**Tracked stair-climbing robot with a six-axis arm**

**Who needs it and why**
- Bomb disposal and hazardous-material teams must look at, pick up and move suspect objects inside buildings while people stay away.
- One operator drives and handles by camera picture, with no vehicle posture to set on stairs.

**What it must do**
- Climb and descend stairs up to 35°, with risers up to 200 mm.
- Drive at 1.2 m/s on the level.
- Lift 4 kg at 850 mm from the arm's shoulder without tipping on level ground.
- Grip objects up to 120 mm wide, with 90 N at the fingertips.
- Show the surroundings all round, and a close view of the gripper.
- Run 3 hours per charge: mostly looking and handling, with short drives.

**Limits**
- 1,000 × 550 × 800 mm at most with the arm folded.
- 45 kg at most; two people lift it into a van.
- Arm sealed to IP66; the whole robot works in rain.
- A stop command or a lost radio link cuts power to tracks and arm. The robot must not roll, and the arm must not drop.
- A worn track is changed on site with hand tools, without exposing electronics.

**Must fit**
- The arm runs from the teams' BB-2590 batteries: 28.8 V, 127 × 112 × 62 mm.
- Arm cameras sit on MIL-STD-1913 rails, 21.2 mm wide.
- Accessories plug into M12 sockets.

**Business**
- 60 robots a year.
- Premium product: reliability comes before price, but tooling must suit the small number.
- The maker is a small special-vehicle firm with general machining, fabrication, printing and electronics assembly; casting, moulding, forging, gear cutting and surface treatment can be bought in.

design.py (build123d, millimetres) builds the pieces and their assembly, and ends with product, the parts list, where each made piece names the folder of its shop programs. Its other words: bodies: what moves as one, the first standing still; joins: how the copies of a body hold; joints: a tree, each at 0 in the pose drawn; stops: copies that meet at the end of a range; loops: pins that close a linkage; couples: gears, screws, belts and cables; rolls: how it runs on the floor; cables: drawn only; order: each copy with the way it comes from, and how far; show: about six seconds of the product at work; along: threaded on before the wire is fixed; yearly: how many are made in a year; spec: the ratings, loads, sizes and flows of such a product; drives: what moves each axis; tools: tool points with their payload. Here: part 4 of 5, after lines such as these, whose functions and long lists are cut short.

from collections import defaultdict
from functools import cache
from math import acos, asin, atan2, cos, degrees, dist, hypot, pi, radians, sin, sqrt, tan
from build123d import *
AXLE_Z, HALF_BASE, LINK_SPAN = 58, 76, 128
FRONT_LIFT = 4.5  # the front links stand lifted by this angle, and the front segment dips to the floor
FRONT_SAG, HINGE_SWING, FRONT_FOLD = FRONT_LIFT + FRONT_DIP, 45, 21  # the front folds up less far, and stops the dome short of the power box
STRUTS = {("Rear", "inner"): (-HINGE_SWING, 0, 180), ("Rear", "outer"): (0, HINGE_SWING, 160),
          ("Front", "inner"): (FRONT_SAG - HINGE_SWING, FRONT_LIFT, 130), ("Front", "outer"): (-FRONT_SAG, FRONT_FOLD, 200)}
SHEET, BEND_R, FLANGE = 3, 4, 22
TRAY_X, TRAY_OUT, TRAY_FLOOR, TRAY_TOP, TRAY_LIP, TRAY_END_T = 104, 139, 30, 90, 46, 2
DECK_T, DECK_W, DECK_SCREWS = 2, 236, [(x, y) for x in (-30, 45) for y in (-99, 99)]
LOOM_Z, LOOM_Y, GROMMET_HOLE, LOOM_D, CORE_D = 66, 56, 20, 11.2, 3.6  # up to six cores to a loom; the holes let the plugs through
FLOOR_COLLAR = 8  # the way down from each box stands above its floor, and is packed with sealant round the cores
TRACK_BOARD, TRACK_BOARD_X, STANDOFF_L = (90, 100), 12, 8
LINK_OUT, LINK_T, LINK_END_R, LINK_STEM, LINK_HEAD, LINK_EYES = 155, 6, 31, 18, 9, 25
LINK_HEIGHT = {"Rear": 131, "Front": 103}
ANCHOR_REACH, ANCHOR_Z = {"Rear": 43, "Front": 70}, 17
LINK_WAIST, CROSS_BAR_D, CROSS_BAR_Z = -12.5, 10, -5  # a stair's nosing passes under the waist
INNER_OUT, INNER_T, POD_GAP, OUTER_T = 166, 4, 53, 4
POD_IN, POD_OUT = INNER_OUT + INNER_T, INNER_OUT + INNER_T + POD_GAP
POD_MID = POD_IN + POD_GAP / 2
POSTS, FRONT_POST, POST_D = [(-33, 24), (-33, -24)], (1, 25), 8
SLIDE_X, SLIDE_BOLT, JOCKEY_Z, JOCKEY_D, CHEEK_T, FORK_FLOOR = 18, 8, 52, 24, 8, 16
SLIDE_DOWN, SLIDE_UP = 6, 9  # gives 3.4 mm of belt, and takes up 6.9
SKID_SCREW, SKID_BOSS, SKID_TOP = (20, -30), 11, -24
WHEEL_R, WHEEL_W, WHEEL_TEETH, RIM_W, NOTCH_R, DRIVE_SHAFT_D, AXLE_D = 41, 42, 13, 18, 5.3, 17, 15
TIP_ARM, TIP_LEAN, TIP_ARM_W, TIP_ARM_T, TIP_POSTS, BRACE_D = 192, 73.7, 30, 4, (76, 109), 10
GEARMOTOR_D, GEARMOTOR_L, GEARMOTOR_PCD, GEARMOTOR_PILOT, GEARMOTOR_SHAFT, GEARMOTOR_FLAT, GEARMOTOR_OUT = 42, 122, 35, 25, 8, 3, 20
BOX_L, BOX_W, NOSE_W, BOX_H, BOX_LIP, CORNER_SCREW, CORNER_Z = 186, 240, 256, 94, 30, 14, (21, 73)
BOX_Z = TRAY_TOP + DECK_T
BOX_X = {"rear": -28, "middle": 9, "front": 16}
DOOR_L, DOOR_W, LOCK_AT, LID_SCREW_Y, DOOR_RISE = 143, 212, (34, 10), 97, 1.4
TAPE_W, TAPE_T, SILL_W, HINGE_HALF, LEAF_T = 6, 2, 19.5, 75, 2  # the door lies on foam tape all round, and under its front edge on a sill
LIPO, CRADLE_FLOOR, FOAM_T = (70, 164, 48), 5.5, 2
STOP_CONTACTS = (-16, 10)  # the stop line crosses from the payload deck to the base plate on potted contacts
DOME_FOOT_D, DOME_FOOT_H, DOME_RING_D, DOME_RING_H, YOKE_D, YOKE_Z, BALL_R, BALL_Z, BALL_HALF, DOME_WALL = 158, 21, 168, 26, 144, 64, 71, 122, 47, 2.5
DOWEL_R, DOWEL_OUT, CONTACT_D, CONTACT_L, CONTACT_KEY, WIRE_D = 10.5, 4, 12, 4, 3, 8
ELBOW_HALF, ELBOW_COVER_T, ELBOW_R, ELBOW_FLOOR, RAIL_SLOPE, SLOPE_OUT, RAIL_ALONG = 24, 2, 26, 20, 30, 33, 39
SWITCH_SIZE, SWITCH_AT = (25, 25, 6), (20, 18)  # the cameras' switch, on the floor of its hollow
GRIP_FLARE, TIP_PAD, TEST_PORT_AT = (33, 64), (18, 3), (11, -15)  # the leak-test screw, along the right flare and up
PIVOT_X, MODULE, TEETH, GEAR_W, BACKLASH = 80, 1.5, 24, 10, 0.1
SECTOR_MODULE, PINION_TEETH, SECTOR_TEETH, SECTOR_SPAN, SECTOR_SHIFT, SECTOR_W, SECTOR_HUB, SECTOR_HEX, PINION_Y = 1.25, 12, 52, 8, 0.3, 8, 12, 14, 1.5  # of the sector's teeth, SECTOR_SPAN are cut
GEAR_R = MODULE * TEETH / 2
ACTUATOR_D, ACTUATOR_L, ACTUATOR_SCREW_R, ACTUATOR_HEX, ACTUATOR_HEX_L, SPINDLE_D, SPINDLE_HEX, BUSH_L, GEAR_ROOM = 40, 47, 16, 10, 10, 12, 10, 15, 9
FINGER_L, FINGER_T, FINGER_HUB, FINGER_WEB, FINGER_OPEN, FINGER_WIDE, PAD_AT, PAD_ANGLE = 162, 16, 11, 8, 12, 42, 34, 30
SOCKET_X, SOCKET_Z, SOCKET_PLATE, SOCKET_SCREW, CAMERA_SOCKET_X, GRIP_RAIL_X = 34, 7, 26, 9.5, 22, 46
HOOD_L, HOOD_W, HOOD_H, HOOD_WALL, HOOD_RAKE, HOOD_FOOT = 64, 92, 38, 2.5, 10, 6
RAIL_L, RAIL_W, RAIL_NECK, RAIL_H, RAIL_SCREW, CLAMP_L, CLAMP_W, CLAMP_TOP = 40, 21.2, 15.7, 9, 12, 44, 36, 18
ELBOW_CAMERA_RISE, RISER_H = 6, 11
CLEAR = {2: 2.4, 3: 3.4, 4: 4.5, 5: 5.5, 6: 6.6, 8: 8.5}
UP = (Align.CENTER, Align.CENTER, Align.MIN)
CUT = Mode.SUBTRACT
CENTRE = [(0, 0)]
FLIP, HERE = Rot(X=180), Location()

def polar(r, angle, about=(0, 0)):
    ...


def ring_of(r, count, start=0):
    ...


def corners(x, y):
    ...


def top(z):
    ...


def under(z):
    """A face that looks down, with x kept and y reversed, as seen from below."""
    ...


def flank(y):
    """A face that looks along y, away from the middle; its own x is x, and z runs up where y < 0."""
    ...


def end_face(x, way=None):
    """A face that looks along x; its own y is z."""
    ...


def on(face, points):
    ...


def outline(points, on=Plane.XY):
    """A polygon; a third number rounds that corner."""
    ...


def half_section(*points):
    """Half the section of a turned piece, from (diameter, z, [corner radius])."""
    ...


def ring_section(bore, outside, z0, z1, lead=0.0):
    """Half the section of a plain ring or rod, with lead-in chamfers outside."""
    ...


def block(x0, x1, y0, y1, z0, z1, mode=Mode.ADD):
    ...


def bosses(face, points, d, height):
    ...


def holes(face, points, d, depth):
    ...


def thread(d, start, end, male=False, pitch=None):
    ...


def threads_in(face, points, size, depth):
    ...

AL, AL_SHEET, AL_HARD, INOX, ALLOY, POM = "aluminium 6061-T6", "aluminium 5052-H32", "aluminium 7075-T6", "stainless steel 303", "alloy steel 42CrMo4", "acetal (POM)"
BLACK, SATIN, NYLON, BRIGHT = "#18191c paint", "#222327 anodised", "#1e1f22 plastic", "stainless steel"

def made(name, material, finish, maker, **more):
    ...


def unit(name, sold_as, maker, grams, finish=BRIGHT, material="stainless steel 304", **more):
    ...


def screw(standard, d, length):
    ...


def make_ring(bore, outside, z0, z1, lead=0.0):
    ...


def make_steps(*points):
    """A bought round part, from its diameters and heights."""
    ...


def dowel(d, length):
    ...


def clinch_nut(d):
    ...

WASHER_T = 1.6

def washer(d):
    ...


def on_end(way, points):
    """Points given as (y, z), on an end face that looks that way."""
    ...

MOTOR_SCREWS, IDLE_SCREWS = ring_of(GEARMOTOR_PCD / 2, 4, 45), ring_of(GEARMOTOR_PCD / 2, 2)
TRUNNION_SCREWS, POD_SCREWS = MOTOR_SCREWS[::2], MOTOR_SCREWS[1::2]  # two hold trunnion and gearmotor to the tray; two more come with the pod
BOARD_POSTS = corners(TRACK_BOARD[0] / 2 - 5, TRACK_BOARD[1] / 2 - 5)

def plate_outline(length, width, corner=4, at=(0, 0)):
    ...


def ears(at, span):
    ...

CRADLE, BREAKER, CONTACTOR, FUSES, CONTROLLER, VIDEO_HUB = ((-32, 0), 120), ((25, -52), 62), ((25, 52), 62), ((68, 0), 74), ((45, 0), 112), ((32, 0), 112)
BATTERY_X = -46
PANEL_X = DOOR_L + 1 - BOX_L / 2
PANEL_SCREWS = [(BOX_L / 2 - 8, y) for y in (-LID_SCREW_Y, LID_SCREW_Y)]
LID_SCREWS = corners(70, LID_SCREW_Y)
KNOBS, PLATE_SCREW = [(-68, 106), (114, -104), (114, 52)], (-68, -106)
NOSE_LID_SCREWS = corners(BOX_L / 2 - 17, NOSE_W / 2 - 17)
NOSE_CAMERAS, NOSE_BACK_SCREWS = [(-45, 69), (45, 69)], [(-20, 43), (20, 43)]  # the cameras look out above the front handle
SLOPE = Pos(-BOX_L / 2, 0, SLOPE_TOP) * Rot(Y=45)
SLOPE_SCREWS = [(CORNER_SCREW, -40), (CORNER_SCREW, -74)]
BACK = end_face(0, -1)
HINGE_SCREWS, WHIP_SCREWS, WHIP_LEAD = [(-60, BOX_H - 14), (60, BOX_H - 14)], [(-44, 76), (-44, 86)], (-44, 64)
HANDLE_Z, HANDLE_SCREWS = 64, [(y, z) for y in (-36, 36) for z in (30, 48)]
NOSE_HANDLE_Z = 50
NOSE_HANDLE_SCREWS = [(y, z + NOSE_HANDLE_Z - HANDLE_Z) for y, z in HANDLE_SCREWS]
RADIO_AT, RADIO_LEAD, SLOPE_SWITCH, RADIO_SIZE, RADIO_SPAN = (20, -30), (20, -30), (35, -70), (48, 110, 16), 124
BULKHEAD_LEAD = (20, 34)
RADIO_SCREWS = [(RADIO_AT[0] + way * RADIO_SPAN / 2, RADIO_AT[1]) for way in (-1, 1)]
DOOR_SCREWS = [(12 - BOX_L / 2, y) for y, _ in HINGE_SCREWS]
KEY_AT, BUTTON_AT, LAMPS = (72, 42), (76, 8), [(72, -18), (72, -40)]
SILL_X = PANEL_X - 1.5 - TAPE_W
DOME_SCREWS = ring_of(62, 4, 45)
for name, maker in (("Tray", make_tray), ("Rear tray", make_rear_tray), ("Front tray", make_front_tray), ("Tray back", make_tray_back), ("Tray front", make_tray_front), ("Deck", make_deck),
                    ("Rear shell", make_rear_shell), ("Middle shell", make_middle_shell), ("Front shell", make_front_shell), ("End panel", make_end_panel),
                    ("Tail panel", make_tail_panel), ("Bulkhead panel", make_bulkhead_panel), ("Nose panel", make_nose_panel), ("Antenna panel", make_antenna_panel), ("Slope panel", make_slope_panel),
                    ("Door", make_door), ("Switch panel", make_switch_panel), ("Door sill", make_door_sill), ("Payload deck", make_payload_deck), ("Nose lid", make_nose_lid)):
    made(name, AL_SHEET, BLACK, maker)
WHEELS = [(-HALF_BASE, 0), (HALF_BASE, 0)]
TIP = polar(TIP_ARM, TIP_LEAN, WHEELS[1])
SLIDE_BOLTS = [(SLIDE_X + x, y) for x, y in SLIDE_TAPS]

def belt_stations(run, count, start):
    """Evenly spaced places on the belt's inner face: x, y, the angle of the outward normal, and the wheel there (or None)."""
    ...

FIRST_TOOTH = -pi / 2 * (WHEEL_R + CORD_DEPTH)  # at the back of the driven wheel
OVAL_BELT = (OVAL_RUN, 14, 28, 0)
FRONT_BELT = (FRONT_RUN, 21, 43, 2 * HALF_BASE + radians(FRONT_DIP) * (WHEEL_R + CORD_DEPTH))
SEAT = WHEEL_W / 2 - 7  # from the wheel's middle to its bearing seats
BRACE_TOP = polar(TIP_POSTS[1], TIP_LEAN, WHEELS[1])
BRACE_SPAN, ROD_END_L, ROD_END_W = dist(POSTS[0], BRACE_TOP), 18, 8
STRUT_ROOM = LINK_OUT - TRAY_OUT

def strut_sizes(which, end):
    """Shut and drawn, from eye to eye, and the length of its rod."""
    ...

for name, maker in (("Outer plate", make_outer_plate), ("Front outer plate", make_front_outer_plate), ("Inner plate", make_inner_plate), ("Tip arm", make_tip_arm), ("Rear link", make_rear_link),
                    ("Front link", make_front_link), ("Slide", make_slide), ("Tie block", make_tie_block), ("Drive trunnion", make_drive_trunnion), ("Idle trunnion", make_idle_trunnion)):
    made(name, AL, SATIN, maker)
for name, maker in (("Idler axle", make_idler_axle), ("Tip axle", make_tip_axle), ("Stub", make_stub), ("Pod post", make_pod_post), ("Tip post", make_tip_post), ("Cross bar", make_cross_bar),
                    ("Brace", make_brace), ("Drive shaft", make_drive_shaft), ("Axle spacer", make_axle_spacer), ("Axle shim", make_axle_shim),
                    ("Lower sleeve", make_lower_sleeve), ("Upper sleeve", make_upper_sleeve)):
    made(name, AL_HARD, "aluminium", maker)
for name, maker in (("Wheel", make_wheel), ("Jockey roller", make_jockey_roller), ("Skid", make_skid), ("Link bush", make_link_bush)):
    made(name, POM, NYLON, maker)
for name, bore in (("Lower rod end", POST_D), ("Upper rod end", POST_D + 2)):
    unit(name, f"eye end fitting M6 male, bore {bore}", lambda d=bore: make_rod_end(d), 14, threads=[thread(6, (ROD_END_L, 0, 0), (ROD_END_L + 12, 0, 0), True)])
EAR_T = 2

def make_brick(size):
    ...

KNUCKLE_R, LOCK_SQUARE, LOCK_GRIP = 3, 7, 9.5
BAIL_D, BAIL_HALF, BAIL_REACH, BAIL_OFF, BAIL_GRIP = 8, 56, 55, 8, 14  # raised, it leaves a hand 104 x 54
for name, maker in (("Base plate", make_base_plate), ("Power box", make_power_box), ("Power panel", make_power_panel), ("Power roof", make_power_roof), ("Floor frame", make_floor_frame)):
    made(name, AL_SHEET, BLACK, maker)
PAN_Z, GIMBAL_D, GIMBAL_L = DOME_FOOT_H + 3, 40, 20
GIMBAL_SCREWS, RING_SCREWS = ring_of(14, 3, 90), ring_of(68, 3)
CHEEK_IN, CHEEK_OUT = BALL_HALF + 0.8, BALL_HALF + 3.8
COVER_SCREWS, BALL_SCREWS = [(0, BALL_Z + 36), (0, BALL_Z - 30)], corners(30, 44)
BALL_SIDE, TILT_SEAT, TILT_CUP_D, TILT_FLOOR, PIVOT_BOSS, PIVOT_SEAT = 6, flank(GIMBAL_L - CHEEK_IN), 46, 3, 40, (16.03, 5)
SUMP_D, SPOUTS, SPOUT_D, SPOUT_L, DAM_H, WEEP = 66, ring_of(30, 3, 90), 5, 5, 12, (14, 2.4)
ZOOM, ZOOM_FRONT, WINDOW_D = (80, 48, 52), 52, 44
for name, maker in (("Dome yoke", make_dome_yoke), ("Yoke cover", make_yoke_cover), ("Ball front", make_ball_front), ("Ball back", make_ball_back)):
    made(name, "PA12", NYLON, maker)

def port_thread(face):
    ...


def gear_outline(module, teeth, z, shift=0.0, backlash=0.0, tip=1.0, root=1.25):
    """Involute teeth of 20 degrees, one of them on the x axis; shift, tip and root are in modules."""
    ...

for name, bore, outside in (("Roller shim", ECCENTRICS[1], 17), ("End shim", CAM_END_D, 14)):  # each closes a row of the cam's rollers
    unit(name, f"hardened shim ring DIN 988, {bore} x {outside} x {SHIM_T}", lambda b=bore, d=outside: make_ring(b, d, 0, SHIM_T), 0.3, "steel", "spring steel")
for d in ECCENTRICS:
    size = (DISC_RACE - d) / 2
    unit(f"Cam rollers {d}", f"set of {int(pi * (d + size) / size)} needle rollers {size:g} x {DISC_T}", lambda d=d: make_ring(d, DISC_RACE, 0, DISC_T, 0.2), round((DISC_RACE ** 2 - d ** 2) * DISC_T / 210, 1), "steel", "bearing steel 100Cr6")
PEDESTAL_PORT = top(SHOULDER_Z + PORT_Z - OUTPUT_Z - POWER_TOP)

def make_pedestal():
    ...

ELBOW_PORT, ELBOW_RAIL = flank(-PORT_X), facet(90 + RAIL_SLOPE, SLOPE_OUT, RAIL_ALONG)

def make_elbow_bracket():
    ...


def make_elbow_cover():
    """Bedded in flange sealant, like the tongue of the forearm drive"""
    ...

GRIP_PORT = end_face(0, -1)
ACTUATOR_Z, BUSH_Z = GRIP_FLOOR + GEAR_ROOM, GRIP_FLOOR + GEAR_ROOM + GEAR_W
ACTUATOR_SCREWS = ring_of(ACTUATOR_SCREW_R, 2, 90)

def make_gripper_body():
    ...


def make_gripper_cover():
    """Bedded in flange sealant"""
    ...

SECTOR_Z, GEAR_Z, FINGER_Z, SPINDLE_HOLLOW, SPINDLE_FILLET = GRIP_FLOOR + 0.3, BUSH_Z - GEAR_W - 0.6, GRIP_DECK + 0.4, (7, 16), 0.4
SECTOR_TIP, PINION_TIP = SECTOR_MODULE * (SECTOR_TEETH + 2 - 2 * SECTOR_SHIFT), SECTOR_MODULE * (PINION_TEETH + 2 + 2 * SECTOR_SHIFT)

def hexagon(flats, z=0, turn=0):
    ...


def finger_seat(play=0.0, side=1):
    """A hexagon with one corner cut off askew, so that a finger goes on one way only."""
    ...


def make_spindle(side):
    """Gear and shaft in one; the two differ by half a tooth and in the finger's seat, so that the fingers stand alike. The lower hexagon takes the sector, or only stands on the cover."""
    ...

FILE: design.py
def make_left_spindle():
    return make_spindle(1)


def make_right_spindle():
    return make_spindle(-1)


def sector_blank():
    half, r = 180 * SECTOR_SPAN / SECTOR_TEETH, SECTOR_TIP / 2
    heel = half + degrees(acos(SECTOR_HUB / (r - 3 * SECTOR_MODULE)))
    with BuildSketch() as blank:
        with BuildLine():
            ThreePointArc(polar(r, -half), (r, 0), polar(r, half))
            ThreePointArc(polar(SECTOR_HUB, heel), (-SECTOR_HUB, 0), polar(SECTOR_HUB, -heel))
            for way in (-1, 1):
                Polyline(polar(r, way * half), polar(r - 3 * SECTOR_MODULE, way * half), polar(SECTOR_HUB, way * heel))
        make_face()
    return blank.sketch


def make_sector():
    with BuildPart() as sector:
        with BuildSketch():
            add(Rot(Z=180 / SECTOR_TEETH) * gear_outline(SECTOR_MODULE, SECTOR_TEETH, 0, -SECTOR_SHIFT, BACKLASH))
            add(sector_blank(), mode=Mode.INTERSECT)
            add(hexagon(SECTOR_HEX), mode=CUT)
        extrude(amount=SECTOR_W, dir=(0, 0, 1))
    return sector.part


def make_pinion():
    """Cut on its own shank, a hexagon that goes into the actuator."""
    face = ACTUATOR_Z - 0.2
    with BuildPart() as pinion:
        extrude(gear_outline(SECTOR_MODULE, PINION_TEETH, SECTOR_Z, SECTOR_SHIFT), face - SECTOR_Z, dir=(0, 0, 1))
        extrude(hexagon(ACTUATOR_HEX - 0.06, face), ACTUATOR_HEX_L)
    return pinion.part


def make_actuator(moving):
    hub, deep = 2 * ACTUATOR_HEX, ACTUATOR_HEX_L + 2
    with BuildPart() as part:
        if moving:
            revolve(ring_section(0, hub, 0, deep), Axis.Z)
            extrude(hexagon(ACTUATOR_HEX), ACTUATOR_HEX_L, mode=CUT)
        else:
            revolve(half_section((hub + 0.1, 0), (ACTUATOR_D, 0), (ACTUATOR_D, ACTUATOR_L - 1), (ACTUATOR_D - 2, ACTUATOR_L), (0, ACTUATOR_L), (0, deep + 0.1), (hub + 0.1, deep + 0.1)), Axis.Z)
            holes(top(ACTUATOR_L), ACTUATOR_SCREWS, 4, 8)
    return part.part


TIP_FACE = Plane((FINGER_L - TIP_PAD[0] / 2, TIP_PAD[1] - GEAR_R + 0.1, 0), (1, 0, 0), (0, -1, 0))
PAD_FACE = Plane((PAD_AT, 0, 0), (*polar(1, PAD_ANGLE), 0), (*polar(1, PAD_ANGLE - 90), 0)).offset(-19.5)


def make_finger():
    """Drawn shut, with the gripper's centre line at y = -GEAR_R; the other finger is the same, turned over."""
    tip = TIP_FACE.origin.Y
    at = lambda x, z: tuple(PAD_FACE.from_local_coords((x, 0, z)))[:2]
    with BuildPart() as finger:
        shape = [at(-28, -FINGER_WEB), (*at(45, -FINGER_WEB), 70), (112, 26, 70), (138, 2, 6), (146, 4, 3), (153, -6, 3.2), (FINGER_L, -8, 2), (FINGER_L, tip, 1), (FINGER_L - TIP_PAD[0], tip, 2),
                 (106, 14, 60), (*at(42, 0), 20), at(-28, 0)]
        with BuildSketch() as plan:
            add(outline(shape))
            Circle(FINGER_HUB)
            fillet(plan.vertices().sort_by_distance((*at(-19, 0), 0))[0], 4)
            add(finger_seat(), mode=CUT)
        extrude(amount=FINGER_T / 2, both=True)
        holes(PAD_FACE, CENTRE, CLEAR[3], FINGER_WEB)
    return finger.part


def make_grip_pad():
    with BuildPart() as pad:
        extrude(plate_outline(30, FINGER_T - 2, 2), 5)
        holes(under(0), CENTRE, 3, 4.5)
    return pad.part


def make_tip_pad():
    length, thick = TIP_PAD
    with BuildPart() as pad:
        Box(length - 1, FINGER_T, thick, align=UP)
        with BuildSketch(top(thick)), GridLocations(3.5, 1, 4, 1):
            Rectangle(1, FINGER_T)
        extrude(amount=-1, mode=CUT)
    return pad.part


def make_accessory_socket():
    with BuildPart() as socket:
        extrude(plate_outline(SOCKET_PLATE, SOCKET_PLATE, 3), 3)
        holes(top(3), corners(SOCKET_SCREW, SOCKET_SCREW), CLEAR[3], 3)
        revolve(half_section((0, -4), (9.8, -4), (9.8, 1), (12, 1), (12, 9), (8, 9), (8, 5), (0, 5)), Axis.Z)
    return socket.part


def rail_section(play=0.0):
    half = [(RAIL_NECK / 2 + play, 0), (RAIL_NECK / 2 + play, 3.5 - play), (RAIL_W / 2 + play, 6.2), (RAIL_NECK / 2 + play, RAIL_H)]
    return outline(half + [(-y, z) for y, z in half[::-1]], Plane.YZ)


def make_rail():
    with BuildPart() as rail:
        extrude(rail_section(), RAIL_L / 2, both=True)
        holes(top(RAIL_H), [(-RAIL_SCREW, 0), (RAIL_SCREW, 0)], CLEAR[4], RAIL_H)
        holes(top(RAIL_H), [(-RAIL_SCREW, 0), (RAIL_SCREW, 0)], 7.5, 4.2)
        block(-2.6, 2.6, -RAIL_W, RAIL_W, RAIL_H - 3, RAIL_H, CUT)
    return rail.part


CLAMP_SCREWS = [(-12, 0), (12, 0)]


def make_rail_clamp():
    with BuildPart() as clamp:
        extrude(Pos(Z=3) * plate_outline(CLAMP_L, CLAMP_W), CLAMP_TOP - 3)
        extrude(Pos(CLAMP_L / 2 + 5, -CLAMP_W / 2 + 3.5, 5) * plate_outline(22, 7, 3), 11)
        bosses(flank(-CLAMP_W / 2), [(0, 10), (14, 10)], 8, 3)
        extrude(rail_section(0.02), CLAMP_L, both=True, mode=CUT)
        holes(top(CLAMP_TOP), CLAMP_SCREWS, CLEAR[3], CLAMP_TOP)
        holes(under(0), CLAMP_SCREWS, 6.2, RAIL_H + 3)
    return clamp.part


CAMERA_SCREWS, CAMERA_LEAD, CAMERA_L = [(-32, 24), (32, 24)], (0, 9), 38


def hood_place(tilt, riser):
    """The hood's rear bottom edge, from the top of its clamp."""
    return Pos(Z=riser) * Rot(Y=tilt) * Pos(-CLAMP_L / 2 - 2, 0, HOOD_FOOT)


GRIPPER_HOOD, ELBOW_HOOD = hood_place(0, 0), hood_place(RAIL_SLOPE - ELBOW_CAMERA_RISE, RISER_H)


def make_hood_shell():
    w = HOOD_WALL
    with BuildPart() as hood:
        extrude(outline([(0, 0), (HOOD_L - HOOD_RAKE, 0), (HOOD_L, HOOD_H), (0, HOOD_H)], Plane.XZ), HOOD_W / 2, both=True)
        fillet(hood.edges().filter_by(Axis.X) + hood.edges().group_by(Axis.X)[0], 2.5)
        block(w, HOOD_L, w - HOOD_W / 2, HOOD_W / 2 - w, w, HOOD_H - w, CUT)
        block(2, 2 + CLAMP_L, -CLAMP_W / 2 - 6, CLAMP_W / 2 + 6, -HOOD_FOOT, 1)
        holes(BACK, CAMERA_SCREWS, CLEAR[3], w)
        holes(BACK, [CAMERA_LEAD], 9, w)
    return hood.part


def make_gripper_hood():
    with BuildPart() as hood:
        add(GRIPPER_HOOD * make_hood_shell())
        holes(under(0), CLAMP_SCREWS, 2.3, HOOD_FOOT + HOOD_WALL)  # right through, under the camera
    return hood.part


def make_elbow_hood():
    heel, toe = [(ELBOW_HOOD * Pos(x, 0, 1 - HOOD_FOOT)).position for x in (3, CLAMP_L + 1)]
    with BuildPart() as hood:
        add(ELBOW_HOOD * make_hood_shell())
        extrude(outline([(4 - CLAMP_L / 2, 0), (CLAMP_L / 2 - 2, 0), (toe.X, toe.Z), (heel.X, heel.Z)], Plane.XZ), CLAMP_W / 2, both=True)
        holes(under(0), CLAMP_SCREWS, 2.3, 8)
    return hood.part


def make_arm_camera():
    """Lens in the middle, a white and an infrared lamp at each side, and the range finder."""
    w, front = HOOD_WALL, HOOD_WALL + CAMERA_L
    with BuildPart() as camera:
        block(w, front, w + 0.4 - HOOD_W / 2, HOOD_W / 2 - w - 0.4, w + 0.4, HOOD_H - w - 0.4)
        bosses(end_face(front), [(0, HOOD_H / 2)], 18, 7)
        bosses(end_face(front), [(y, z) for y in (-32, 32) for z in (12, 26)] + [(17, HOOD_H / 2)], 9, 2)
        bosses(end_face(w, -1), [CAMERA_LEAD], 8, 10)
        holes(end_face(w, -1), CAMERA_SCREWS, 3, 8)
    return camera.part


made("Pedestal", AL_HARD, SATIN, make_pedestal, threads=[port_thread(PEDESTAL_PORT)])
made("Elbow bracket", AL_HARD, SATIN, make_elbow_bracket, threads=[port_thread(ELBOW_PORT)])
made("Elbow cover", AL_SHEET, SATIN, make_elbow_cover)
made("Gripper body", AL_HARD, SATIN, make_gripper_body, threads=[port_thread(GRIP_PORT)])
made("Gripper cover", AL_SHEET, SATIN, make_gripper_cover)
made("Left spindle", ALLOY, "steel", make_left_spindle)
made("Right spindle", ALLOY, "steel", make_right_spindle)
made("Pinion", ALLOY, "steel", make_pinion)
made("Sector", ALLOY, "steel", make_sector)
made("Finger", AL_HARD, SATIN, make_finger)
made("Gripper hood", "PA12", NYLON, make_gripper_hood)
made("Elbow hood", "PA12", NYLON, make_elbow_hood)
ACTUATOR = "brushless servo actuator 40 x 47 with reducer, holding brake, encoder and driver, hexagon socket output, 28 V 40 W, 9 N m rated, 10 N m peak"
unit("Grip actuator", ACTUATOR, lambda: make_actuator(False), 220, "blackened steel", threads=threads_in(top(ACTUATOR_L), ACTUATOR_SCREWS, 4, 8))
unit("Grip actuator shaft", ACTUATOR, lambda: make_actuator(True), 13, "steel")
unit("Spindle bush", f"steel-backed PTFE bush 12 x 14 x {BUSH_L}", lambda: make_ring(SPINDLE_D, SPINDLE_D + 2, BUSH_Z, BUSH_Z + BUSH_L, 0.3), 4.5, "steel", "steel DC01")
unit("Release button", "push-button quick release M5", lambda: make_steps((0, -8), (5, -8), (5, 0), (15, 0), (14, 2), (5, 2), (5, 6), (0, 6)), 4, threads=[thread(5, (0, 0, 0), (0, 0, -8), True)])
unit("Grip pad", "rubber gripper pad 30 x 14 with an M3 insert", make_grip_pad, 4, "black rubber", "rubber NBR", threads=threads_in(under(0), CENTRE, 3, 4.5))
unit("Tip pad", "ribbed rubber gripper pad 17 x 16 x 3", make_tip_pad, 1, "black rubber", "rubber NBR")
unit("Accessory socket", "M12 flange socket, 30 V 4 A and RS-485", make_accessory_socket, 10, "blackened steel")
unit("Elbow switch", "potted Ethernet switch with four single-pair ports, 100BASE-T1, 12 to 30 V 1 W", lambda: make_brick(SWITCH_SIZE), 6, NYLON, "ABS V0")
unit("Rail", "Picatinny rail MIL-STD-1913, 40 long", make_rail, 14, SATIN, AL)
unit("Rail clamp", "quick-release Picatinny clamp clip with lever", make_rail_clamp, 44, SATIN, AL)
unit("Arm camera", "single-pair Ethernet camera, 100BASE-T1, with white and infrared lamps and range finder, 12 to 30 V 4 W", make_arm_camera, 110, "#101014 plastic", "PC", threads=threads_in(end_face(HOOD_WALL, -1), CAMERA_SCREWS, 3, 8))


# ---------------------------------------------------------------- Putting it together
# Every machine screw, set screw and captive nut goes in with medium threadlocker
PLACES, BODIES = defaultdict(list), defaultdict(list, middle=[])
JOINS, JOINTS, COUPLES, LOOPS, STOPS, DRIVES, CABLES = [], [], [], [], [], [], []
X, Y, Z = Vector(1, 0, 0), Vector(0, 1, 0), Vector(0, 0, 1)


def point(frame, *p):
    return [round(v, 4) for v in (frame * Pos(*p)).position]


def heading(frame, way=Z):
    return [round(v, 6) for v in (frame * Pos(Vector(way))).position - frame.position]


def below(z, points):
    return [Pos(*p, z) * FLIP for p in points]


def add_copy(piece, body, place):
    PLACES[piece].append(place)
    BODIES[body].append(name := f"{piece}-{len(PLACES[piece])}")
    return name


def join(a, b, how):
    JOINS.append([a, b, how])


def hinge(name, base, moves, frame, way=Z, **more):
    JOINTS.append({"name": name, "type": "hinge", "on": base, "moves": moves, "at": point(frame, 0, 0, 0), "axis": heading(frame, way), **more})


def cable(d, finish, *stations):
    """Each station: body, frame, point, direction."""
    CABLES.append({"d": d, "finish": finish, "through": [[body, point(frame, *p), heading(frame, Vector(way).normalized())] for body, frame, p, way in stations]})


class Bench:
    """A sub-assembly: its frame, its body, and the steps in which its pieces go on."""

    def __init__(self, name, body, frame=HERE):
        self.name, self.body, self.frame, self.steps = name, body, frame, []

    def aside(self, name, body=None, place=HERE):
        return Bench(f"{self.name} {name}", body or self.body, self.frame * place)

    def step(self, copies, way, travel, **more):
        if "path" in more:
            more["path"] = [heading(self.frame, move) for move in more["path"]]
        how = more or ({"from": heading(self.frame, way), "travel": travel} if self.steps else {})
        self.steps.append({"put": copies, **how})

    def put(self, piece, place=HERE, way=None, travel=30, body=None, **more):
        """One copy, or a list of them; each comes along its own z unless a way is given."""
        places = place if isinstance(place, list) else [place]
        copies = [add_copy(piece, body or self.body, self.frame * p) for p in places]
        self.step(copies, heading(places[0]) if way is None else way, travel, **more)
        return copies if isinstance(place, list) else copies[0]

    def pair(self, pieces, bodies, place=HERE, way=None, travel=30, **more):
        """The fixed and the moving part of one bought unit."""
        copies = [add_copy(piece, body, self.frame * place) for piece, body in zip(pieces, bodies)]
        self.step(copies, heading(place) if way is None else way, travel, **more)
        return copies

    def bearing(self, code, inside, outside, place, way=None, travel=20):
        return self.pair((f"Bearing {code} inner", f"Bearing {code} outer"), (inside, outside), place, way, travel)

    def screws(self, standard, d, length, places, body=None, travel=None, **more):
        return self.put(screw(standard, d, length), places, travel=travel or length + 4, body=body, **more)

    def nuts(self, sheet, places, d=4, **more):
        """Self-clinching nuts, pressed into the far side of a sheet."""
        for way in sorted({tuple(heading(p)) for p in places}):
            for nut in self.put(clinch_nut(d), [p for p in places if tuple(heading(p)) == way], travel=5, **more):
                join(nut, sheet, "press")

    def mount(self, group, way=Z, travel=60, **more):
        first = not self.steps
        self.steps.append({"group": group.name, "steps": group.steps})
        self.step([f"@{group.name}"], way, travel, **more)
        if first:
            self.steps[-1] = {"put": [f"@{group.name}"]}


HALF_PITCH = 2 * HALF_BASE + LINK_SPAN
LINKS = {"Rear": Pos(-HALF_BASE - LINK_SPAN / 2, 0, AXLE_Z), "Front": Pos(HALF_BASE, 0, AXLE_Z) * Rot(Y=-FRONT_LIFT) * Pos(X=LINK_SPAN / 2)}
SEGMENTS = {"middle": HERE, "rear": Pos(X=-HALF_PITCH), "front": LINKS["Front"] * Pos(X=LINK_SPAN / 2) * Rot(Y=FRONT_SAG) * Pos(HALF_BASE, 0, -AXLE_Z)}
SIDES = {"right": -1, "left": 1}
robot = Bench("robot", "middle")
TRACKS = []


def at(segment, body=None):
    """Works on the robot itself, in one segment's frame."""
    bench = Bench(segment, body or segment, SEGMENTS[segment])
    bench.steps = robot.steps
    return bench


def outward(side, p, out, height=AXLE_Z):
    """On a side of the robot, with z pointing outward."""
    return Pos(p[0], side * out, height + p[1]) * Rot(X=-90 * side)


def inward(side, p, out, height=AXLE_Z):
    return outward(side, p, out, height) * FLIP


def upright(side, p, out, thick=0.0, height=AXLE_Z):
    """For a flat piece, x forward and y up on both sides, that lies from out to out + thick."""
    return Pos(p[0], side * out + thick * (side > 0), height + p[1]) * Rot(X=90)


def wheel_turn(belt, k):
    """Brings a notch of wheel k under a tooth of its belt."""
    run, _, teeth, _ = belt
    angles = sorted(angle for _, _, angle, wheel in belt_stations(run, teeth, FIRST_TOOTH) if wheel == k)
    return angles[len(angles) // 2]


def drive_axle(side):
    """In the middle of the driven wheel: z outward, x toward the key."""
    return upright(side, WHEELS[0], POD_MID) * Rot(Z=180) * (FLIP if side > 0 else HERE)


PLUG_Z = TRAY_FLOOR + STANDOFF_L + 12


def fit_tray(segment):
    bench = at(segment)
    welded = bench.aside("tray")
    tray = welded.put("Tray" if segment == "middle" else f"{segment.title()} tray")
    ends = {way: welded.put(piece, Pos(X=way * (TRAY_X - TRAY_END_T / 2)), X * way) for way, piece in ((-1, "Tray back"), (1, "Tray front"))}
    for end in ends.values():
        join(end, tray, "weld")
    bench.mount(welded)
    for post in bench.put("Standoff", on(top(TRAY_FLOOR), [(x + TRACK_BOARD_X, y) for x, y in BOARD_POSTS]), Z, 15):
        join(post, tray, "press")
    for side in SIDES.values():
        bench.nuts(tray, below(TRAY_TOP - SHEET, [p for p in DECK_SCREWS if p[1] * side > 0]), path=[-Z * 5, Y * -side * 30, Z * 30])
    for way, y, closed in ((-1, 0, segment == "rear"), (1, LOOM_Y, segment == "front")):
        join(bench.put("Blind grommet" if closed else "Loom grommet", on(end_face(way * TRAY_X), on_end(way, [(y, LOOM_Z)]))[0], travel=10), ends[way], "snap")
    for hand, side in SIDES.items():  # the trunnions, and all screws through the tray's walls, are bedded in sealant
        track, face = f"{segment} {hand} track", TRAY_OUT - SHEET
        bench.put("Idle trunnion", outward(side, WHEELS[1], TRAY_OUT))
        bench.screws("ISO7380", 4, 10, [inward(side, (x + HALF_BASE, z), face) for x, z in IDLE_SCREWS], path=[Y * -side * 60, Z * 40])
        bench.put(washer(8), inward(side, WHEELS[1], face), path=[Y * -side * 60, Z * 50])
        bench.screws("ISO4762", 8, 16, [inward(side, WHEELS[1], face - WASHER_T)], path=[Y * -side * 70, Z * 50])
        # At the press, the bearing goes onto the shaft by its inner ring, and then into the trunnion by its outer ring, which the shaft's collar leaves free.
        keyed = bench.aside(f"{hand} drive shaft")
        shaft = keyed.put("Drive shaft", drive_axle(side), body=track)
        join(keyed.put("Key", drive_axle(side), heading(drive_axle(side), X), body=track), shaft, "press")
        inner, outer = keyed.bearing("6803", track, segment, outward(side, WHEELS[0], INNER_OUT - 5), Y * -side, 30)
        join(inner, shaft, "press")
        group = bench.aside(f"{hand} trunnion")
        join(outer, group.put("Drive trunnion", outward(side, WHEELS[0], TRAY_OUT)), "press")
        group.mount(keyed, Y * side, 30)
        bench.mount(group, Y * side, 30)
        shaft_at = drive_axle(side) * Pos(Z=face - POD_MID)
        parts = [add_copy("Gearmotor", segment, bench.frame * outward(side, WHEELS[0], face)), add_copy("Gearmotor shaft", track, bench.frame * shaft_at)]
        bench.step(parts, None, None, path=[Y * -side * (GEARMOTOR_OUT + 2), X * 60, Y * -side * 52, Z * 70])
        bench.screws("ISO4762", 4, 35, [outward(side, (x - HALF_BASE, z), INNER_OUT) for x, z in TRUNNION_SCREWS])
        # 1.35 m/s at 11.1 V. A stair of 35 degrees asks 1.9 N m to climb and 1.5 to stand; the brake holds 2.7.
        DRIVES.append({"joint": track, "by": parts, "rated": 2.2, "peak": 3.7, "speed": 1800, "brake": True})
        hinge(track, segment, track, bench.frame * Pos(WHEELS[0][0], side * POD_MID, AXLE_Z), Y)
        tail = side * (face - GEARMOTOR_L)
        lead(segment, bench.frame, 4, "red", ((TRACK_BOARD_X - 36, side * 28, PLUG_Z), -X), ((-46, side * 24, AXLE_Z - 6), (-1, -0.1 * side, 0.1)), ((-HALF_BASE + 18, tail + side * 22, AXLE_Z - 4), -X))
        lead(segment, bench.frame, 2.5, "grey", ((TRACK_BOARD_X + 37, side * 29, PLUG_Z), (-1, -0.3 * side, 0.6)), ((-20, side * 18, AXLE_Z), -X), ((-HALF_BASE + 15.5, tail + side * 8, AXLE_Z - 5), -X))
    bench.put("Track board", Pos(TRACK_BOARD_X, 0, TRAY_FLOOR + STANDOFF_L))
    bench.screws("ISO4762", 3, 8, on(top(TRAY_FLOOR + STANDOFF_L + 1.6), [(x + TRACK_BOARD_X, y) for x, y in BOARD_POSTS]))


def fit_link(which, back, ahead):
    """Two link plates, their cross bar and four struts."""
    body, frame = f"{which.lower()} link", LINKS[which]
    bench = Bench(body, body, frame)
    bench.steps = robot.steps
    bench.put("Cross bar", upright(-1, (0, CROSS_BAR_Z), 0, height=0), -Z, 40)
    for hand, side in SIDES.items():
        group = bench.aside(hand)
        plate = group.put(f"{which} link", upright(side, (0, 0), LINK_OUT, LINK_T, 0))
        for bush in group.put("Link bush", [outward(side, (way * LINK_SPAN / 2, 0), LINK_OUT, 0) for way in (-1, 1)]):
            join(bush, plate, "press")
        bench.mount(group, Y * side, 60)
        bench.screws("ISO4017", 6, 16, [outward(side, (0, CROSS_BAR_Z), LINK_OUT + LINK_T, 0)])
    near, far = (ahead, back) if which == "Rear" else (back, ahead)
    way = -1 if which == "Rear" else 1
    for segment, end in ((near, -way), (far, way)):
        pivot = frame * Pos(X=end * LINK_SPAN / 2)
        name = f"{which.lower()} hinge" if segment == near else f"{segment} segment"
        folded_up = 0 if which == "Rear" else FRONT_LIFT if segment == near else -FRONT_SAG
        kind = "inner" if segment == near else "outer"
        limits = [fold - folded_up for fold in STRUTS[which, kind][:2]]  # it folds down only off the flat floor, over the edge of a stair
        for hand, side in SIDES.items():
            anchor = (-end * (HALF_BASE - ANCHOR_REACH[which]), ANCHOR_Z)
            eye = (end * LINK_EYES, LINK_HEIGHT[which])
            middle = TRAY_OUT + STRUT_ROOM / 2
            low, high = (SEGMENTS[segment] * outward(side, anchor, middle)).position, (frame * outward(side, eye, middle, 0)).position
            along = (low - high).normalized()
            strut = f"{name} {hand} strut"
            barrel = add_copy(f"{which} {kind} strut barrel", strut, Plane(high, Y.cross(along), along).location)
            rod = add_copy(f"{which} {kind} strut rod", f"{strut} rod", Plane(low, along.cross(Y), -along).location)
            robot.step([barrel, rod], (-along + Vector(0, 0, 1)).normalized(), 60)
            bench.put(washer(4), inward(side, eye, LINK_OUT, 0), Z)
            bench.put("Strut pin", inward(side, eye, LINK_OUT - WASHER_T, 0), travel=20)
            bench.screws("ISO7380", 4, 14, [outward(side, eye, LINK_OUT + LINK_T, 0)])
            at(segment).put(washer(4), outward(side, anchor, TRAY_OUT), Z)
            at(segment).put("Strut pin", outward(side, anchor, TRAY_OUT + WASHER_T), travel=20)
            at(segment).screws("ISO7380", 4, 10, [inward(side, anchor, TRAY_OUT - SHEET)], path=[Y * -side * 60, Z * 40])
            hinge(strut, body, strut, Pos(high), Y)
            stroke = [round(length - (low - high).length, 4) + 0 for length in strut_sizes(which, kind)[:2]]
            JOINTS.append({"name": f"{strut} rod", "type": "slide", "on": strut, "moves": f"{strut} rod", "at": list(low), "axis": list(along), "range": stroke})
            LOOPS.append({"between": [f"{strut} rod", segment], "at": list(low), "axis": [0, 1, 0]})
        # When it drives, nothing locks a hinge: the gas holds it on its struts' end stops. For a lift, loose sleeves go over the outer struts' rods
        JOINTS.insert(0 if segment == near else 1, {"name": name, "type": "hinge", "on": near if segment == near else body, "moves": body if segment == near else far,
                                                    "at": point(pivot, 0, 0, 0), "axis": [0, -way, 0], "range": limits, "holds_by": [barrel, rod]})
        STOPS.extend({"joint": name, "at": limit, "between": [barrel, rod]} for limit in limits)


def idler(bench, name, axle, spacer, place):
    """A wheel on two bearings, with its axle."""
    group = bench.aside(name, place=place)
    wheel, shaft = group.put("Wheel", body=name), group.put(axle, travel=50)
    for face in (top(SEAT), under(-SEAT)):
        inner, outer = group.bearing("6902", bench.body, name, face.location)
        join(inner, shaft, "press")
        join(outer, wheel, "press")
        group.put(spacer, face.offset(WHEEL_W / 2 - SEAT).location)
    hinge(name, bench.body, name, Pos((bench.frame * place).position), Y)
    return group, wheel

def fit_pod(segment, hand):
    side, bench, front = SIDES[hand], at(segment), segment == "front"
    track, belt, out = f"{segment} {hand} track", FRONT_BELT if front else OVAL_BELT, Y * SIDES[hand]
    spots = [*POSTS, FRONT_POST] if front else POSTS
    frame = bench.aside(f"{hand} pod")
    frame.put("Inner plate", upright(side, (0, 0), INNER_OUT, INNER_T))
    frame.put("Pod post", [outward(side, p, POD_MID) for p in spots])
    frame.screws("ISO7380", 4, 12, [inward(side, p, INNER_OUT) for p in spots])
    frame.put("Skid", upright(side, (0, 0), POD_MID), out, 60)
    frame.screws("TAPPING", 2.9, 13, [inward(side, SKID_SCREW, INNER_OUT)])
    if front:
        frame.put("Tie block", upright(side, (SLIDE_X, 0), POD_MID), out)
        frame.screws("ISO4017", 6, 16, [inward(side, p, INNER_OUT) for p in SLIDE_BOLTS])
    bench.mount(frame, out, 50)
    bench.screws("ISO4762", 4, 40, [outward(side, (x - HALF_BASE, z), POD_IN) for x, z in POD_SCREWS])

    driven = bench.aside(f"{hand} driven wheel", track, drive_axle(side))
    sprocket = driven.put("Wheel")
    inner, outer = driven.bearing("6902", segment, track, Pos(Z=SEAT))
    join(outer, sprocket, "press")
    join(driven.put("Stub", body=segment), inner, "press")
    bench.mount(driven, out, 50)

    lean = Rot(Z=TIP_LEAN)
    if front:
        arms = bench.aside(f"{hand} tip")
        arms.put("Tip arm", upright(side, WHEELS[1], POD_IN, TIP_ARM_T) * lean)
        rungs = [polar(r, TIP_LEAN, WHEELS[1]) for r in TIP_POSTS]
        arms.put("Tip post", [outward(side, p, POD_MID) for p in rungs])
        group, tip_wheel = idler(arms, f"{hand} tip wheel", "Tip axle", "Axle shim", upright(side, TIP, POD_MID) * Rot(Z=wheel_turn(belt, 2)))
        arms.mount(group, out)
        arms.screws("ISO4017", 6, 12, [inward(side, p, POD_IN) for p in rungs])
        arms.put(washer(8), inward(side, TIP, POD_IN))
        arms.screws("ISO4017", 8, 16, [inward(side, TIP, POD_IN - WASHER_T)])
        bench.mount(arms, out)
        brace = bench.aside(f"{hand} brace", place=upright(side, POSTS[0], POD_MID) * Rot(Z=degrees(atan2(BRACE_TOP[1] - POSTS[0][1], BRACE_TOP[0] - POSTS[0][0]))))
        brace.put("Brace", Pos(X=BRACE_SPAN / 2) * Rot(Y=90))
        brace.put("Lower rod end", way=-X)
        brace.put("Upper rod end", Pos(X=BRACE_SPAN) * Rot(Z=180), X)
    group, wheel = idler(bench, f"{segment} {hand} idler", "Idler axle", "Axle shim" if front else "Axle spacer", upright(side, WHEELS[1], POD_MID) * Rot(Z=wheel_turn(belt, 1)))
    bench.mount(group, out)
    # The belt is endless and doesn't stretch. It is laid over the driven wheel while the idler is still unbolted and there is neither jockey nor brace;
    # the idler is set into its loop, and the tip arm is swung up in it. A worn belt comes off the same way
    band = bench.put("Front track" if front else "Track", upright(side, (0, 0), POD_MID), in_place="wound")
    if front:
        sleeves = (("Lower sleeve", POSTS[0], 0), ("Upper sleeve", BRACE_TOP, TIP_ARM_T))
        for sleeve, p, inset in sleeves:
            bench.put(sleeve, outward(side, p, POD_IN + inset), out, 60)
        bench.mount(brace, out, 40)
        for sleeve, p, inset in sleeves:
            bench.put(sleeve, inward(side, p, POD_OUT - inset), out, 30)
        bench.put("Tip arm", upright(side, WHEELS[1], POD_OUT - TIP_ARM_T, TIP_ARM_T) * lean, out)
        bench.put(washer(6), [outward(side, p, POD_OUT) for p in rungs])
        bench.screws("ISO4017", 6, 16, [outward(side, p, POD_OUT + WASHER_T) for p in rungs])
        bench.put(washer(8), outward(side, TIP, POD_OUT))
        bench.screws("ISO4017", 8, 16, [outward(side, TIP, POD_OUT + WASHER_T)])
    else:
        jockey, slide = f"{segment} {hand} jockey", bench.aside(f"{hand} slide", place=upright(side, (SLIDE_X, 0), POD_MID))
        fork, roller = slide.put("Slide"), slide.put("Jockey roller", Pos(0, JOCKEY_Z), Y, body=jockey)
        join(slide.put(dowel(6, 50), Pos(0, JOCKEY_Z, -25), travel=55), fork, "press")
        hinge(jockey, segment, jockey, slide.frame * Pos(0, JOCKEY_Z))
        bench.mount(slide, None, None, path=[-Z * SLIDE_DOWN, out * 60])
    face = POD_OUT + OUTER_T
    bench.put("Front outer plate" if front else "Outer plate", upright(side, (0, 0), POD_OUT, OUTER_T), out)
    for wheel_at, length in zip(WHEELS, (16, 75)):
        bench.screws("ISO4017", 8, length, [outward(side, wheel_at, face)])
    bench.screws("ISO7380", 4, 12, [outward(side, p, face) for p in spots])
    bench.put(washer(6), [outward(side, p, face) for p in SLIDE_BOLTS])
    bench.screws("ISO4017", 6, 16 if front else 70, [outward(side, p, face + WASHER_T) for p in SLIDE_BOLTS])
    if not front:
        bench.put("Lock nut M6", [inward(side, p, INNER_OUT) for p in SLIDE_BOLTS], path=[-out * 9, -Z * 40])
    COUPLES.append({"follows": f"{segment} {hand} idler", "drive": track, "between": [wheel, sprocket], "belt": band})
    if front:
        COUPLES.append({"follows": f"{hand} tip wheel", "drive": track, "between": [tip_wheel, sprocket], "belt": band})
    else:
        COUPLES.append({"follows": jockey, "drive": track, "between": [roller, sprocket], "belt": band})
    TRACKS.append(track)


def fit_module(bench, piece, where, height=SHEET, length=8):
    spot, span = where
    name = bench.put(piece, Pos(*spot, height), travel=100)
    bench.screws("ISO7380", 4, length, on(top(height + EAR_T), ears(spot, span)), travel=100)
    return name


def flanged(bench, name, piece, place, width, screws):
    """A panel with the nuts in its flanges."""
    group = bench.aside(name, place=place)
    wall = group.put(piece)
    group.nuts(wall, [inward(side, p, width / 2 - 2 * SHEET, 0) for side in (-1, 1) for p in screws])
    return group, wall


def open_box(segment, shell_piece, panels, modules, lid_screws, length=BOX_L, width=BOX_W, turn=HERE):
    """Deck, shell and the two panels that close its ends; returns a bench in the box's frame, and the panels."""
    bench = at(segment)
    bench.put("Deck", Pos(Z=TRAY_TOP))  # bedded in sealant, as is the box on it
    box = bench.aside("box", place=Pos(BOX_X[segment], 0, BOX_Z))
    floor = box.put(shell_piece, turn)
    join(box.put("Floor grommet", Pos(-BOX_X[segment], 0, SHEET), travel=10), floor, "snap")
    box.nuts(floor, below(0, [p for where in modules for p in ears(*where)]) + below(BOX_H - SHEET, lid_screws))
    walls = []
    for k, piece in enumerate(panels):
        group, wall = flanged(box, piece.lower(), piece, turn * Rot(Z=180 * k) * Pos(X=-length / 2), width, [(CORNER_SCREW, z) for z in CORNER_Z])
        box.mount(group, heading(turn * Rot(Z=180 * k), -X), 30)
        walls.append(wall)
    for side in (-1, 1):
        box.screws("ISO7380", 4, 8, [turn * outward(side, (way * (length / 2 - CORNER_SCREW), z), width / 2, 0) for way in (-1, 1) for z in CORNER_Z])
    return box, walls


def bolt_down(segment, box):
    """Sets the open box on its deck; what follows is fitted there, in the box's frame."""
    bench = at(segment)
    bench.mount(box, Z, 120)
    bench.screws("ISO4762", 4, 10, on(top(BOX_Z + SHEET), DECK_SCREWS), travel=BOX_H + 10)
    bench.frame = box.frame
    return bench


def lead(segment, frame, d, colour, *stations):
    cable(d, f"{colour} plastic", *[(segment, frame, p, way) for p, way in stations])


def down_to_board(segment, plug=0):
    """The last stations of a lead that drops through a box's floor to a plug of the track board, so far ahead of the tray's middle."""
    x = -BOX_X[segment]
    return ((x, 0, SHEET + FLOOR_COLLAR), -Z), ((x, 0, SHEET - 8), -Z), ((x + plug, 0, PLUG_Z - BOX_Z), (plug / 25, 0, -1))


def fit_rear_box():
    box, walls = open_box("rear", "Rear shell", ("Tail panel", "End panel"), (CRADLE, BREAKER, CONTACTOR, FUSES), PANEL_SCREWS)
    tail = Pos(X=-BOX_L / 2) * BACK.location
    box.nuts(walls[0], [tail * p for p in below(-SHEET, HANDLE_SCREWS)], 5)
    box.pair(("Handle", "Handle bail"), ("rear", "handle"), tail * Pos(0, HANDLE_Z))
    box.screws("ISO7380", 5, 8, [tail * Pos(*p, LEAF_T) for p in HANDLE_SCREWS])
    hinge("handle", "rear", "handle", box.frame * tail * Pos(0, HANDLE_Z, BAIL_OFF), -X, range=[0, 90], holds_by="hand")
    box = bolt_down("rear", box)
    bay = Pos(BATTERY_X, 0, SHEET)
    cradle = box.put("Battery cradle", bay, travel=100)
    box.screws("ISO7380", 4, 8, on(top(SHEET + 3), ears(*CRADLE)), travel=100)
    join(box.put("Foam pad", bay * Pos(Z=CRADLE_FLOOR), travel=100), cradle, "glue")
    battery = box.put("Drive battery", bay * Pos(Z=CRADLE_FLOOR + FOAM_T), travel=100)
    strap = box.put("Battery strap", bay, in_place="tied")
    join(strap, cradle, "tie")
    join(strap, battery, "tie")
    fit_module(box, "Breaker", BREAKER)
    fit_module(box, "Contactor", CONTACTOR)
    fit_module(box, "Fuse block", FUSES)
    door = box.aside("door", "door", Pos(Z=BOX_H + DOOR_RISE))
    flap = door.put("Door")
    knuckle, lock = Pos(X=-BOX_L / 2 - KNUCKLE_R - 0.5), Pos(*LOCK_AT, SHEET)
    leaves = door.pair(("Hinge fixed leaf", "Hinge door leaf"), ("rear", "door"), knuckle, -Z)
    door.screws("ISO7380", 3, 5, [Pos(*p, -LEAF_T) * FLIP for p in DOOR_SCREWS])
    join(door.put("Door seal", way=-Z), flap, "glue")
    barrel, tongue = door.pair(("Lock body", "Lock core"), ("door", "lock"), lock), lock * Pos(Z=-LOCK_GRIP - 2)
    door.put("Lock cam", tongue, -Z, body="lock")
    door.put(washer(4), tongue * FLIP, body="lock")
    door.screws("ISO7380", 4, 8, [tongue * Pos(Z=-WASHER_T) * FLIP], "lock")
    box.mount(door, None, None, path=[-X * 2, Z * 40])
    box.screws("ISO7380", 3, 5, [tail * Pos(*p, LEAF_T) for p in HINGE_SCREWS])
    lid = box.aside("switches", place=Pos(Z=BOX_H))
    join(lid.put("Switch panel"), lid.put("Door sill", Pos(Z=-SHEET), -Z), "glue")
    for piece, p in (("Key switch", KEY_AT), ("Push button", BUTTON_AT), ("White lamp", LAMPS[0]), ("Green lamp", LAMPS[1])):
        lid.put(piece, Pos(*p, SHEET))
    box.mount(lid, None, None, path=[X * (PANEL_X - SILL_X - 0.5), Z * 40])  # bedded in sealant, like every lid that is screwed down
    box.screws("ISO7380", 4, 8, on(top(BOX_H + SHEET), PANEL_SCREWS))
    hinge("lock", "door", "lock", door.frame * lock, range=[0, 90], holds_by=barrel)
    JOINTS.insert(-1, {"name": "door", "type": "hinge", "on": "rear", "moves": "door", "at": point(door.frame * knuckle, 0, 0, 0), "axis": [0, -1, 0], "range": [0, 110], "after": {"lock": 90}, "holds_by": leaves})
    f, poles = box.frame, SHEET + CRADLE_FLOOR + FOAM_T + LIPO[2]
    # The battery's leads are 10 mm2, and part at an XT150 plug under the door, which isn't drawn
    lead("rear", f, 6, "red", ((BATTERY_X, -52, poles), (0.5, 0, 1)), ((-12, -52, 70), X), ((25, -52, 37), (0.5, 0, -1)))
    lead("rear", f, 6, "black", ((BATTERY_X, 52, poles), (0.5, 0, 1)), ((-12, 52, 72), X), ((25, 52, 49), (0.7, 0, -1)))
    lead("rear", f, 6, "red", ((8, -28, 28), Y), ((8, 28, 28), Y))
    for colour, x, y in (("red", 28, -8), ("black", 40, 14)):
        lead("rear", f, 6, colour, ((x, 28, 43), -Y), ((x + 14, y + 2, 44), (1, -0.5, 0)), ((FUSES[0][0], y, SHEET + 30), (0.5, 0, -1)))
    lead("rear", f, 2.5, "grey", ((*LAMPS[0], BOX_H + SHEET - 12), -Z), ((46, -8, 52), (-1, 0.3, -0.6)), *down_to_board("rear", 3))
    for spot, depth in ((KEY_AT, 24), (BUTTON_AT, 14), (LAMPS[1], 12)):
        lead("rear", f, 2.5, "grey", ((*spot, BOX_H + SHEET - depth), -Z), ((47, 48 + spot[1] / 4, 42), (-1, 0.2, -0.3)))


def fit_middle_box():
    box, walls = open_box("middle", "Middle shell", ("Bulkhead panel", "End panel"), [CONTROLLER], LID_SCREWS)
    join(box.put("Grommet", Pos(X=-BOX_L / 2) * on(BACK, [BULKHEAD_LEAD])[0], travel=10), walls[0], "snap")
    slope, wall = flanged(box, "slope", "Slope panel", SLOPE, BOX_W, SLOPE_SCREWS)
    slope.nuts(wall, [BACK.location * p for p in below(-SHEET, RADIO_SCREWS)])
    radio = BACK.location * Pos(*RADIO_AT) * Rot(Z=90)
    slope.put("Video radio", radio)
    slope.screws("ISO7380", 4, 8, on(BACK.offset(EAR_T), RADIO_SCREWS))
    slope.put("Rotary switch", on(BACK, [SLOPE_SWITCH])[0])
    box.mount(slope, heading(SLOPE, -X))
    for side in (-1, 1):
        box.screws("ISO7380", 4, 8, [SLOPE * outward(side, p, BOX_W / 2, 0) for p in SLOPE_SCREWS])
    box = bolt_down("middle", box)
    fit_module(box, "Controller", CONTROLLER)
    lid = box.aside("lid", place=Pos(-BOX_X["middle"], 0, BOX_H))
    deck = lid.put("Payload deck")
    lid.nuts(deck, below(0, [*KNOBS, PLATE_SCREW]), 5)
    join(lid.put("Pad block", Pos(*STOP_CONTACTS, SHEET)), deck, "glue")
    box.mount(lid, Z, 30)
    box.screws("ISO10642", 4, 10, on(top(BOX_H + SHEET), LID_SCREWS))
    f = box.frame
    lead("middle", f, 4, "grey", ((13, 0, 24), -X), *down_to_board("middle"))
    lead("middle", f, 3, "grey", *from_radio(0), ((13, -25, 16), X))
    switch = SLOPE * on(BACK, [SLOPE_SWITCH])[0] * Pos(Z=-12)
    lead("middle", f, 2.5, "grey", (tuple(switch.position), heading(SLOPE, X)), ((-BOX_L / 2 - 14, -26, 28), (1, 0.3, 0.3)), *from_radio(3)[1:], ((13, -34, 16), X))
    # The radio's stop relay: one contact lies in the control lead, between the key and the contactor's coil; the other leads to the arm's supply.
    in_box = lambda segment, *stations: way_in(segment, *stations, place=Pos(BOX_X[segment], 0, BOX_Z))
    core(CORE_D, in_box("rear", ((CONTACTOR[0][0] + 2, 28, 28), -Y)), through_floor("rear", 2, -Z), way_in("rear", ((40, 45, LOOM_Z + 8), (1, 0.5, 0))), across_hinge("rear", "middle", 5),
         through_floor("middle", 3, Z), in_box("middle", *[(p, -Vector(way)) for p, way in from_radio(4)[::-1]]))
    lead("middle", f, 2.5, "red", *from_radio(5), ((STOP_CONTACTS[0] - BOX_X["middle"], STOP_CONTACTS[1], BOX_H + SHEET - CONTACT_L), Z))


def from_radio(k):
    """The first stations of one of the radio's leads, as far as the inside of the middle box."""
    y, z = ring_of(4.2, 6)[k]
    start = SLOPE * BACK.location * Pos(RADIO_LEAD[0] - y, RADIO_LEAD[1] + z)
    return (tuple(start.position), heading(SLOPE, X)), *[((x - BOX_L / 2, y - BULKHEAD_LEAD[0], z + BULKHEAD_LEAD[1]), X) for x in (-4, 8)]


def fit_front_box():
    turn = Rot(Z=90)
    box, _ = open_box("front", "Front shell", ("Antenna panel", "Nose panel"), [VIDEO_HUB], NOSE_LID_SCREWS, NOSE_W, BOX_L, turn)
    wall = turn * Pos(X=-NOSE_W / 2) * BACK.location
    box.put("Whip antenna", wall)
    box.screws("ISO7380", 3, 8, [wall * Pos(*p, -SHEET) * FLIP for p in WHIP_SCREWS])
    nose = end_face(BOX_L / 2).location
    box.nuts("Front shell-1", [nose * p for p in below(-SHEET, NOSE_HANDLE_SCREWS)], 5)
    box.pair(("Handle", "Handle bail"), ("front", "front handle"), nose * Pos(0, NOSE_HANDLE_Z))
    box.screws("ISO7380", 5, 8, [nose * Pos(*p, LEAF_T) for p in NOSE_HANDLE_SCREWS])
    hinge("front handle", "front", "front handle", box.frame * nose * Pos(0, NOSE_HANDLE_Z, BAIL_OFF), -X, range=[0, 90], holds_by="hand")
    for piece, place in zip(("Drive camera", "Thermal camera"), on(end_face(BOX_L / 2 - SHEET), NOSE_CAMERAS)):
        box.put(piece, place, path=[-X * 45, Z * 80])
        box.screws("ISO7380", 3, 8, [place * Pos(way * 22, 0, SHEET) for way in (-1, 1)])
    box.screws("ISO7380", 3, 5, on(end_face(-BOX_L / 2), NOSE_BACK_SCREWS))  # the cable clip behind them isn't drawn
    box = bolt_down("front", box)
    fit_module(box, "Video hub", VIDEO_HUB)
    box.mount(build_dome(box.frame * Pos(Z=BOX_H + SHEET)))
    box.screws("ISO7380", 4, 8, on(top(BOX_H + SHEET), NOSE_LID_SCREWS))
    f, hub = box.frame, SHEET + 26
    lead("front", f, 4, "grey", ((4, 0, hub - 3), -X), *down_to_board("front"))
    core(3, way_in("front", ((20, 6, BOX_Z + hub - 6), -X)), through_floor("front", 0, -Z), way_in("front", ((TRACK_BOARD_X + 35, 3, PLUG_Z), (1, 0, -1))))  # the far end of the RS-485 bus
    # Two coaxial leads run from the radio on the middle segment: one fetches the video from the hub, the other goes to the whip.
    whip = [(tuple((wall * Pos(*WHIP_LEAD, depth)).position), -Y) for depth in (-12, 0)]
    for k, end in enumerate(([((4, 12, hub - 6), X)], [((-8, -50, 44), (0.4, -1, 0.3)), *whip])):
        core(CORE_D, way_in("middle", *from_radio(k + 1), place=Pos(BOX_X["middle"], 0, BOX_Z)), through_floor("middle", 2 + 2 * k, -Z), way_in("middle", ((40, 30 + 5 * k, LOOM_Z + 8), (1, 0.5, 0))),
             across_hinge("middle", "front", k), through_floor("front", 2 + 2 * k, Z), way_in("front", *end, place=Pos(BOX_X["front"], 0, BOX_Z)))
    for y, z in NOSE_CAMERAS:
        lead("front", f, 3, "grey", ((24, y * 0.8, hub), Z), ((BOX_L / 2 - SHEET - 30, y, z), X))
    lead("front", f, 4, "black", ((14, 10, hub), Z), ((0, 0, BOX_H - 6), Z), ((0, 0, BOX_H + SHEET + PAN_Z), Z))


def build_dome(frame):
    """The dome camera on the lid of the front box."""
    dome = Bench("dome", "front", frame)
    dome.put("Nose lid", Pos(Z=-SHEET))
    dome.put("Dome foot")
    dome.screws("TAPPING", 2.9, 9.5, [Pos(*p, -SHEET) * FLIP for p in DOME_SCREWS])
    base = dome.aside("base")
    base.put("Dome base")
    pan = base.pair(("Gimbal case", "Gimbal rotor"), ("front", "dome yoke"), Pos(Z=PAN_Z))
    base.screws("ISO4762", 3, 8, [Pos(*p, DOME_FOOT_H) * FLIP for p in GIMBAL_SCREWS])
    dome.mount(base)
    dome.screws("TAPPING", 2.9, 9.5, on(top(PAN_Z), RING_SCREWS))
    dome.put("Dome yoke", body="dome yoke")
    dome.screws("ISO4762", 3, 8, on(top(PAN_Z + GIMBAL_L + 3), GIMBAL_SCREWS), "dome yoke")
    ball = dome.aside("ball", "dome ball", Pos(Z=BALL_Z))
    front = ball.put("Ball front")
    join(ball.put("Dome window", end_face(BALL_R - 8).location), front, "glue")
    tilt = ball.pair(("Gimbal case", "Gimbal rotor"), ("dome ball", "dome yoke"), TILT_SEAT.location)
    ball.screws("ISO10642", 3, 8, [p * FLIP for p in on(TILT_SEAT.offset(-TILT_FLOOR), GIMBAL_SCREWS)])
    ball.put("Zoom block", way=-X, travel=60)
    back = ball.put("Ball back", way=-X, travel=50)
    ball.screws("TAPPING", 2.9, 13, on(end_face(-4), BALL_SCREWS))
    inner, outer = ball.bearing("688", "dome yoke", "dome ball", flank(BALL_HALF - 5).location)
    join(outer, back, "glue")
    dome.mount(ball, Z, 130)
    dome.screws("ISO4762", 3, 8, on(flank(-CHEEK_OUT), [(x, z + BALL_Z) for x, z in GIMBAL_SCREWS]), "dome yoke")
    # The pin can go in only once the ball stands between the cheeks: it slides into the bearing by hand, and retaining compound holds it.
    pin = dome.put("Dowel 8x12", Pos(Z=BALL_Z) * flank(BALL_HALF - 5).location, body="dome yoke")
    join(pin, "Dome yoke-1", "glue")
    join(pin, inner, "glue")
    for turn in (HERE, Rot(Z=180)):
        dome.put("Yoke cover", turn, heading(turn, -Y), body="dome yoke")
        dome.screws("TAPPING", 2.9, 9.5, [turn * p for p in on(flank(-CHEEK_OUT - 7.5), COVER_SCREWS)], "dome yoke")
    hinge("camera pan", "front", "dome yoke", frame)
    hinge("camera tilt", "dome yoke", "dome ball", ball.frame, -Y, range=[-45, 90])
    DRIVES.extend({"joint": name, "by": by, "rated": 0.2, "peak": 0.35, "speed": 90, "brake": False} for name, by in (("camera pan", pan), ("camera tilt", tilt)))
    for x, colour in ((-1.7, "red"), (0, "black"), (1.7, "grey")):  # supply, return and signals, from the pan motor's slip ring through the tilt motor's to the camera
        lead("dome yoke", frame, 1.5, colour, ((x, -GIMBAL_D / 2 + 1.5, PAN_Z + GIMBAL_L - 3), -Y), ((x + 3, -SUMP_D / 2 - 3, PAN_Z + GIMBAL_L - 3), (0.3, -1, 0)), ((x + 12, -CHEEK_OUT - 7, YOKE_Z - 5), Z), ((x + 12, -CHEEK_OUT - 7, YOKE_Z + 5), Z),
             ((x + 6, -CHEEK_OUT - 8, BALL_Z - 12), Z), ((x, -CHEEK_OUT, BALL_Z), Y), ((x, -CHEEK_IN, BALL_Z), Y))
        lead("dome ball", ball.frame, 1.5, colour, ((x, GIMBAL_L - CHEEK_IN, 0), Y), ((x, -ZOOM[1] / 2, 0), Y))
    return dome
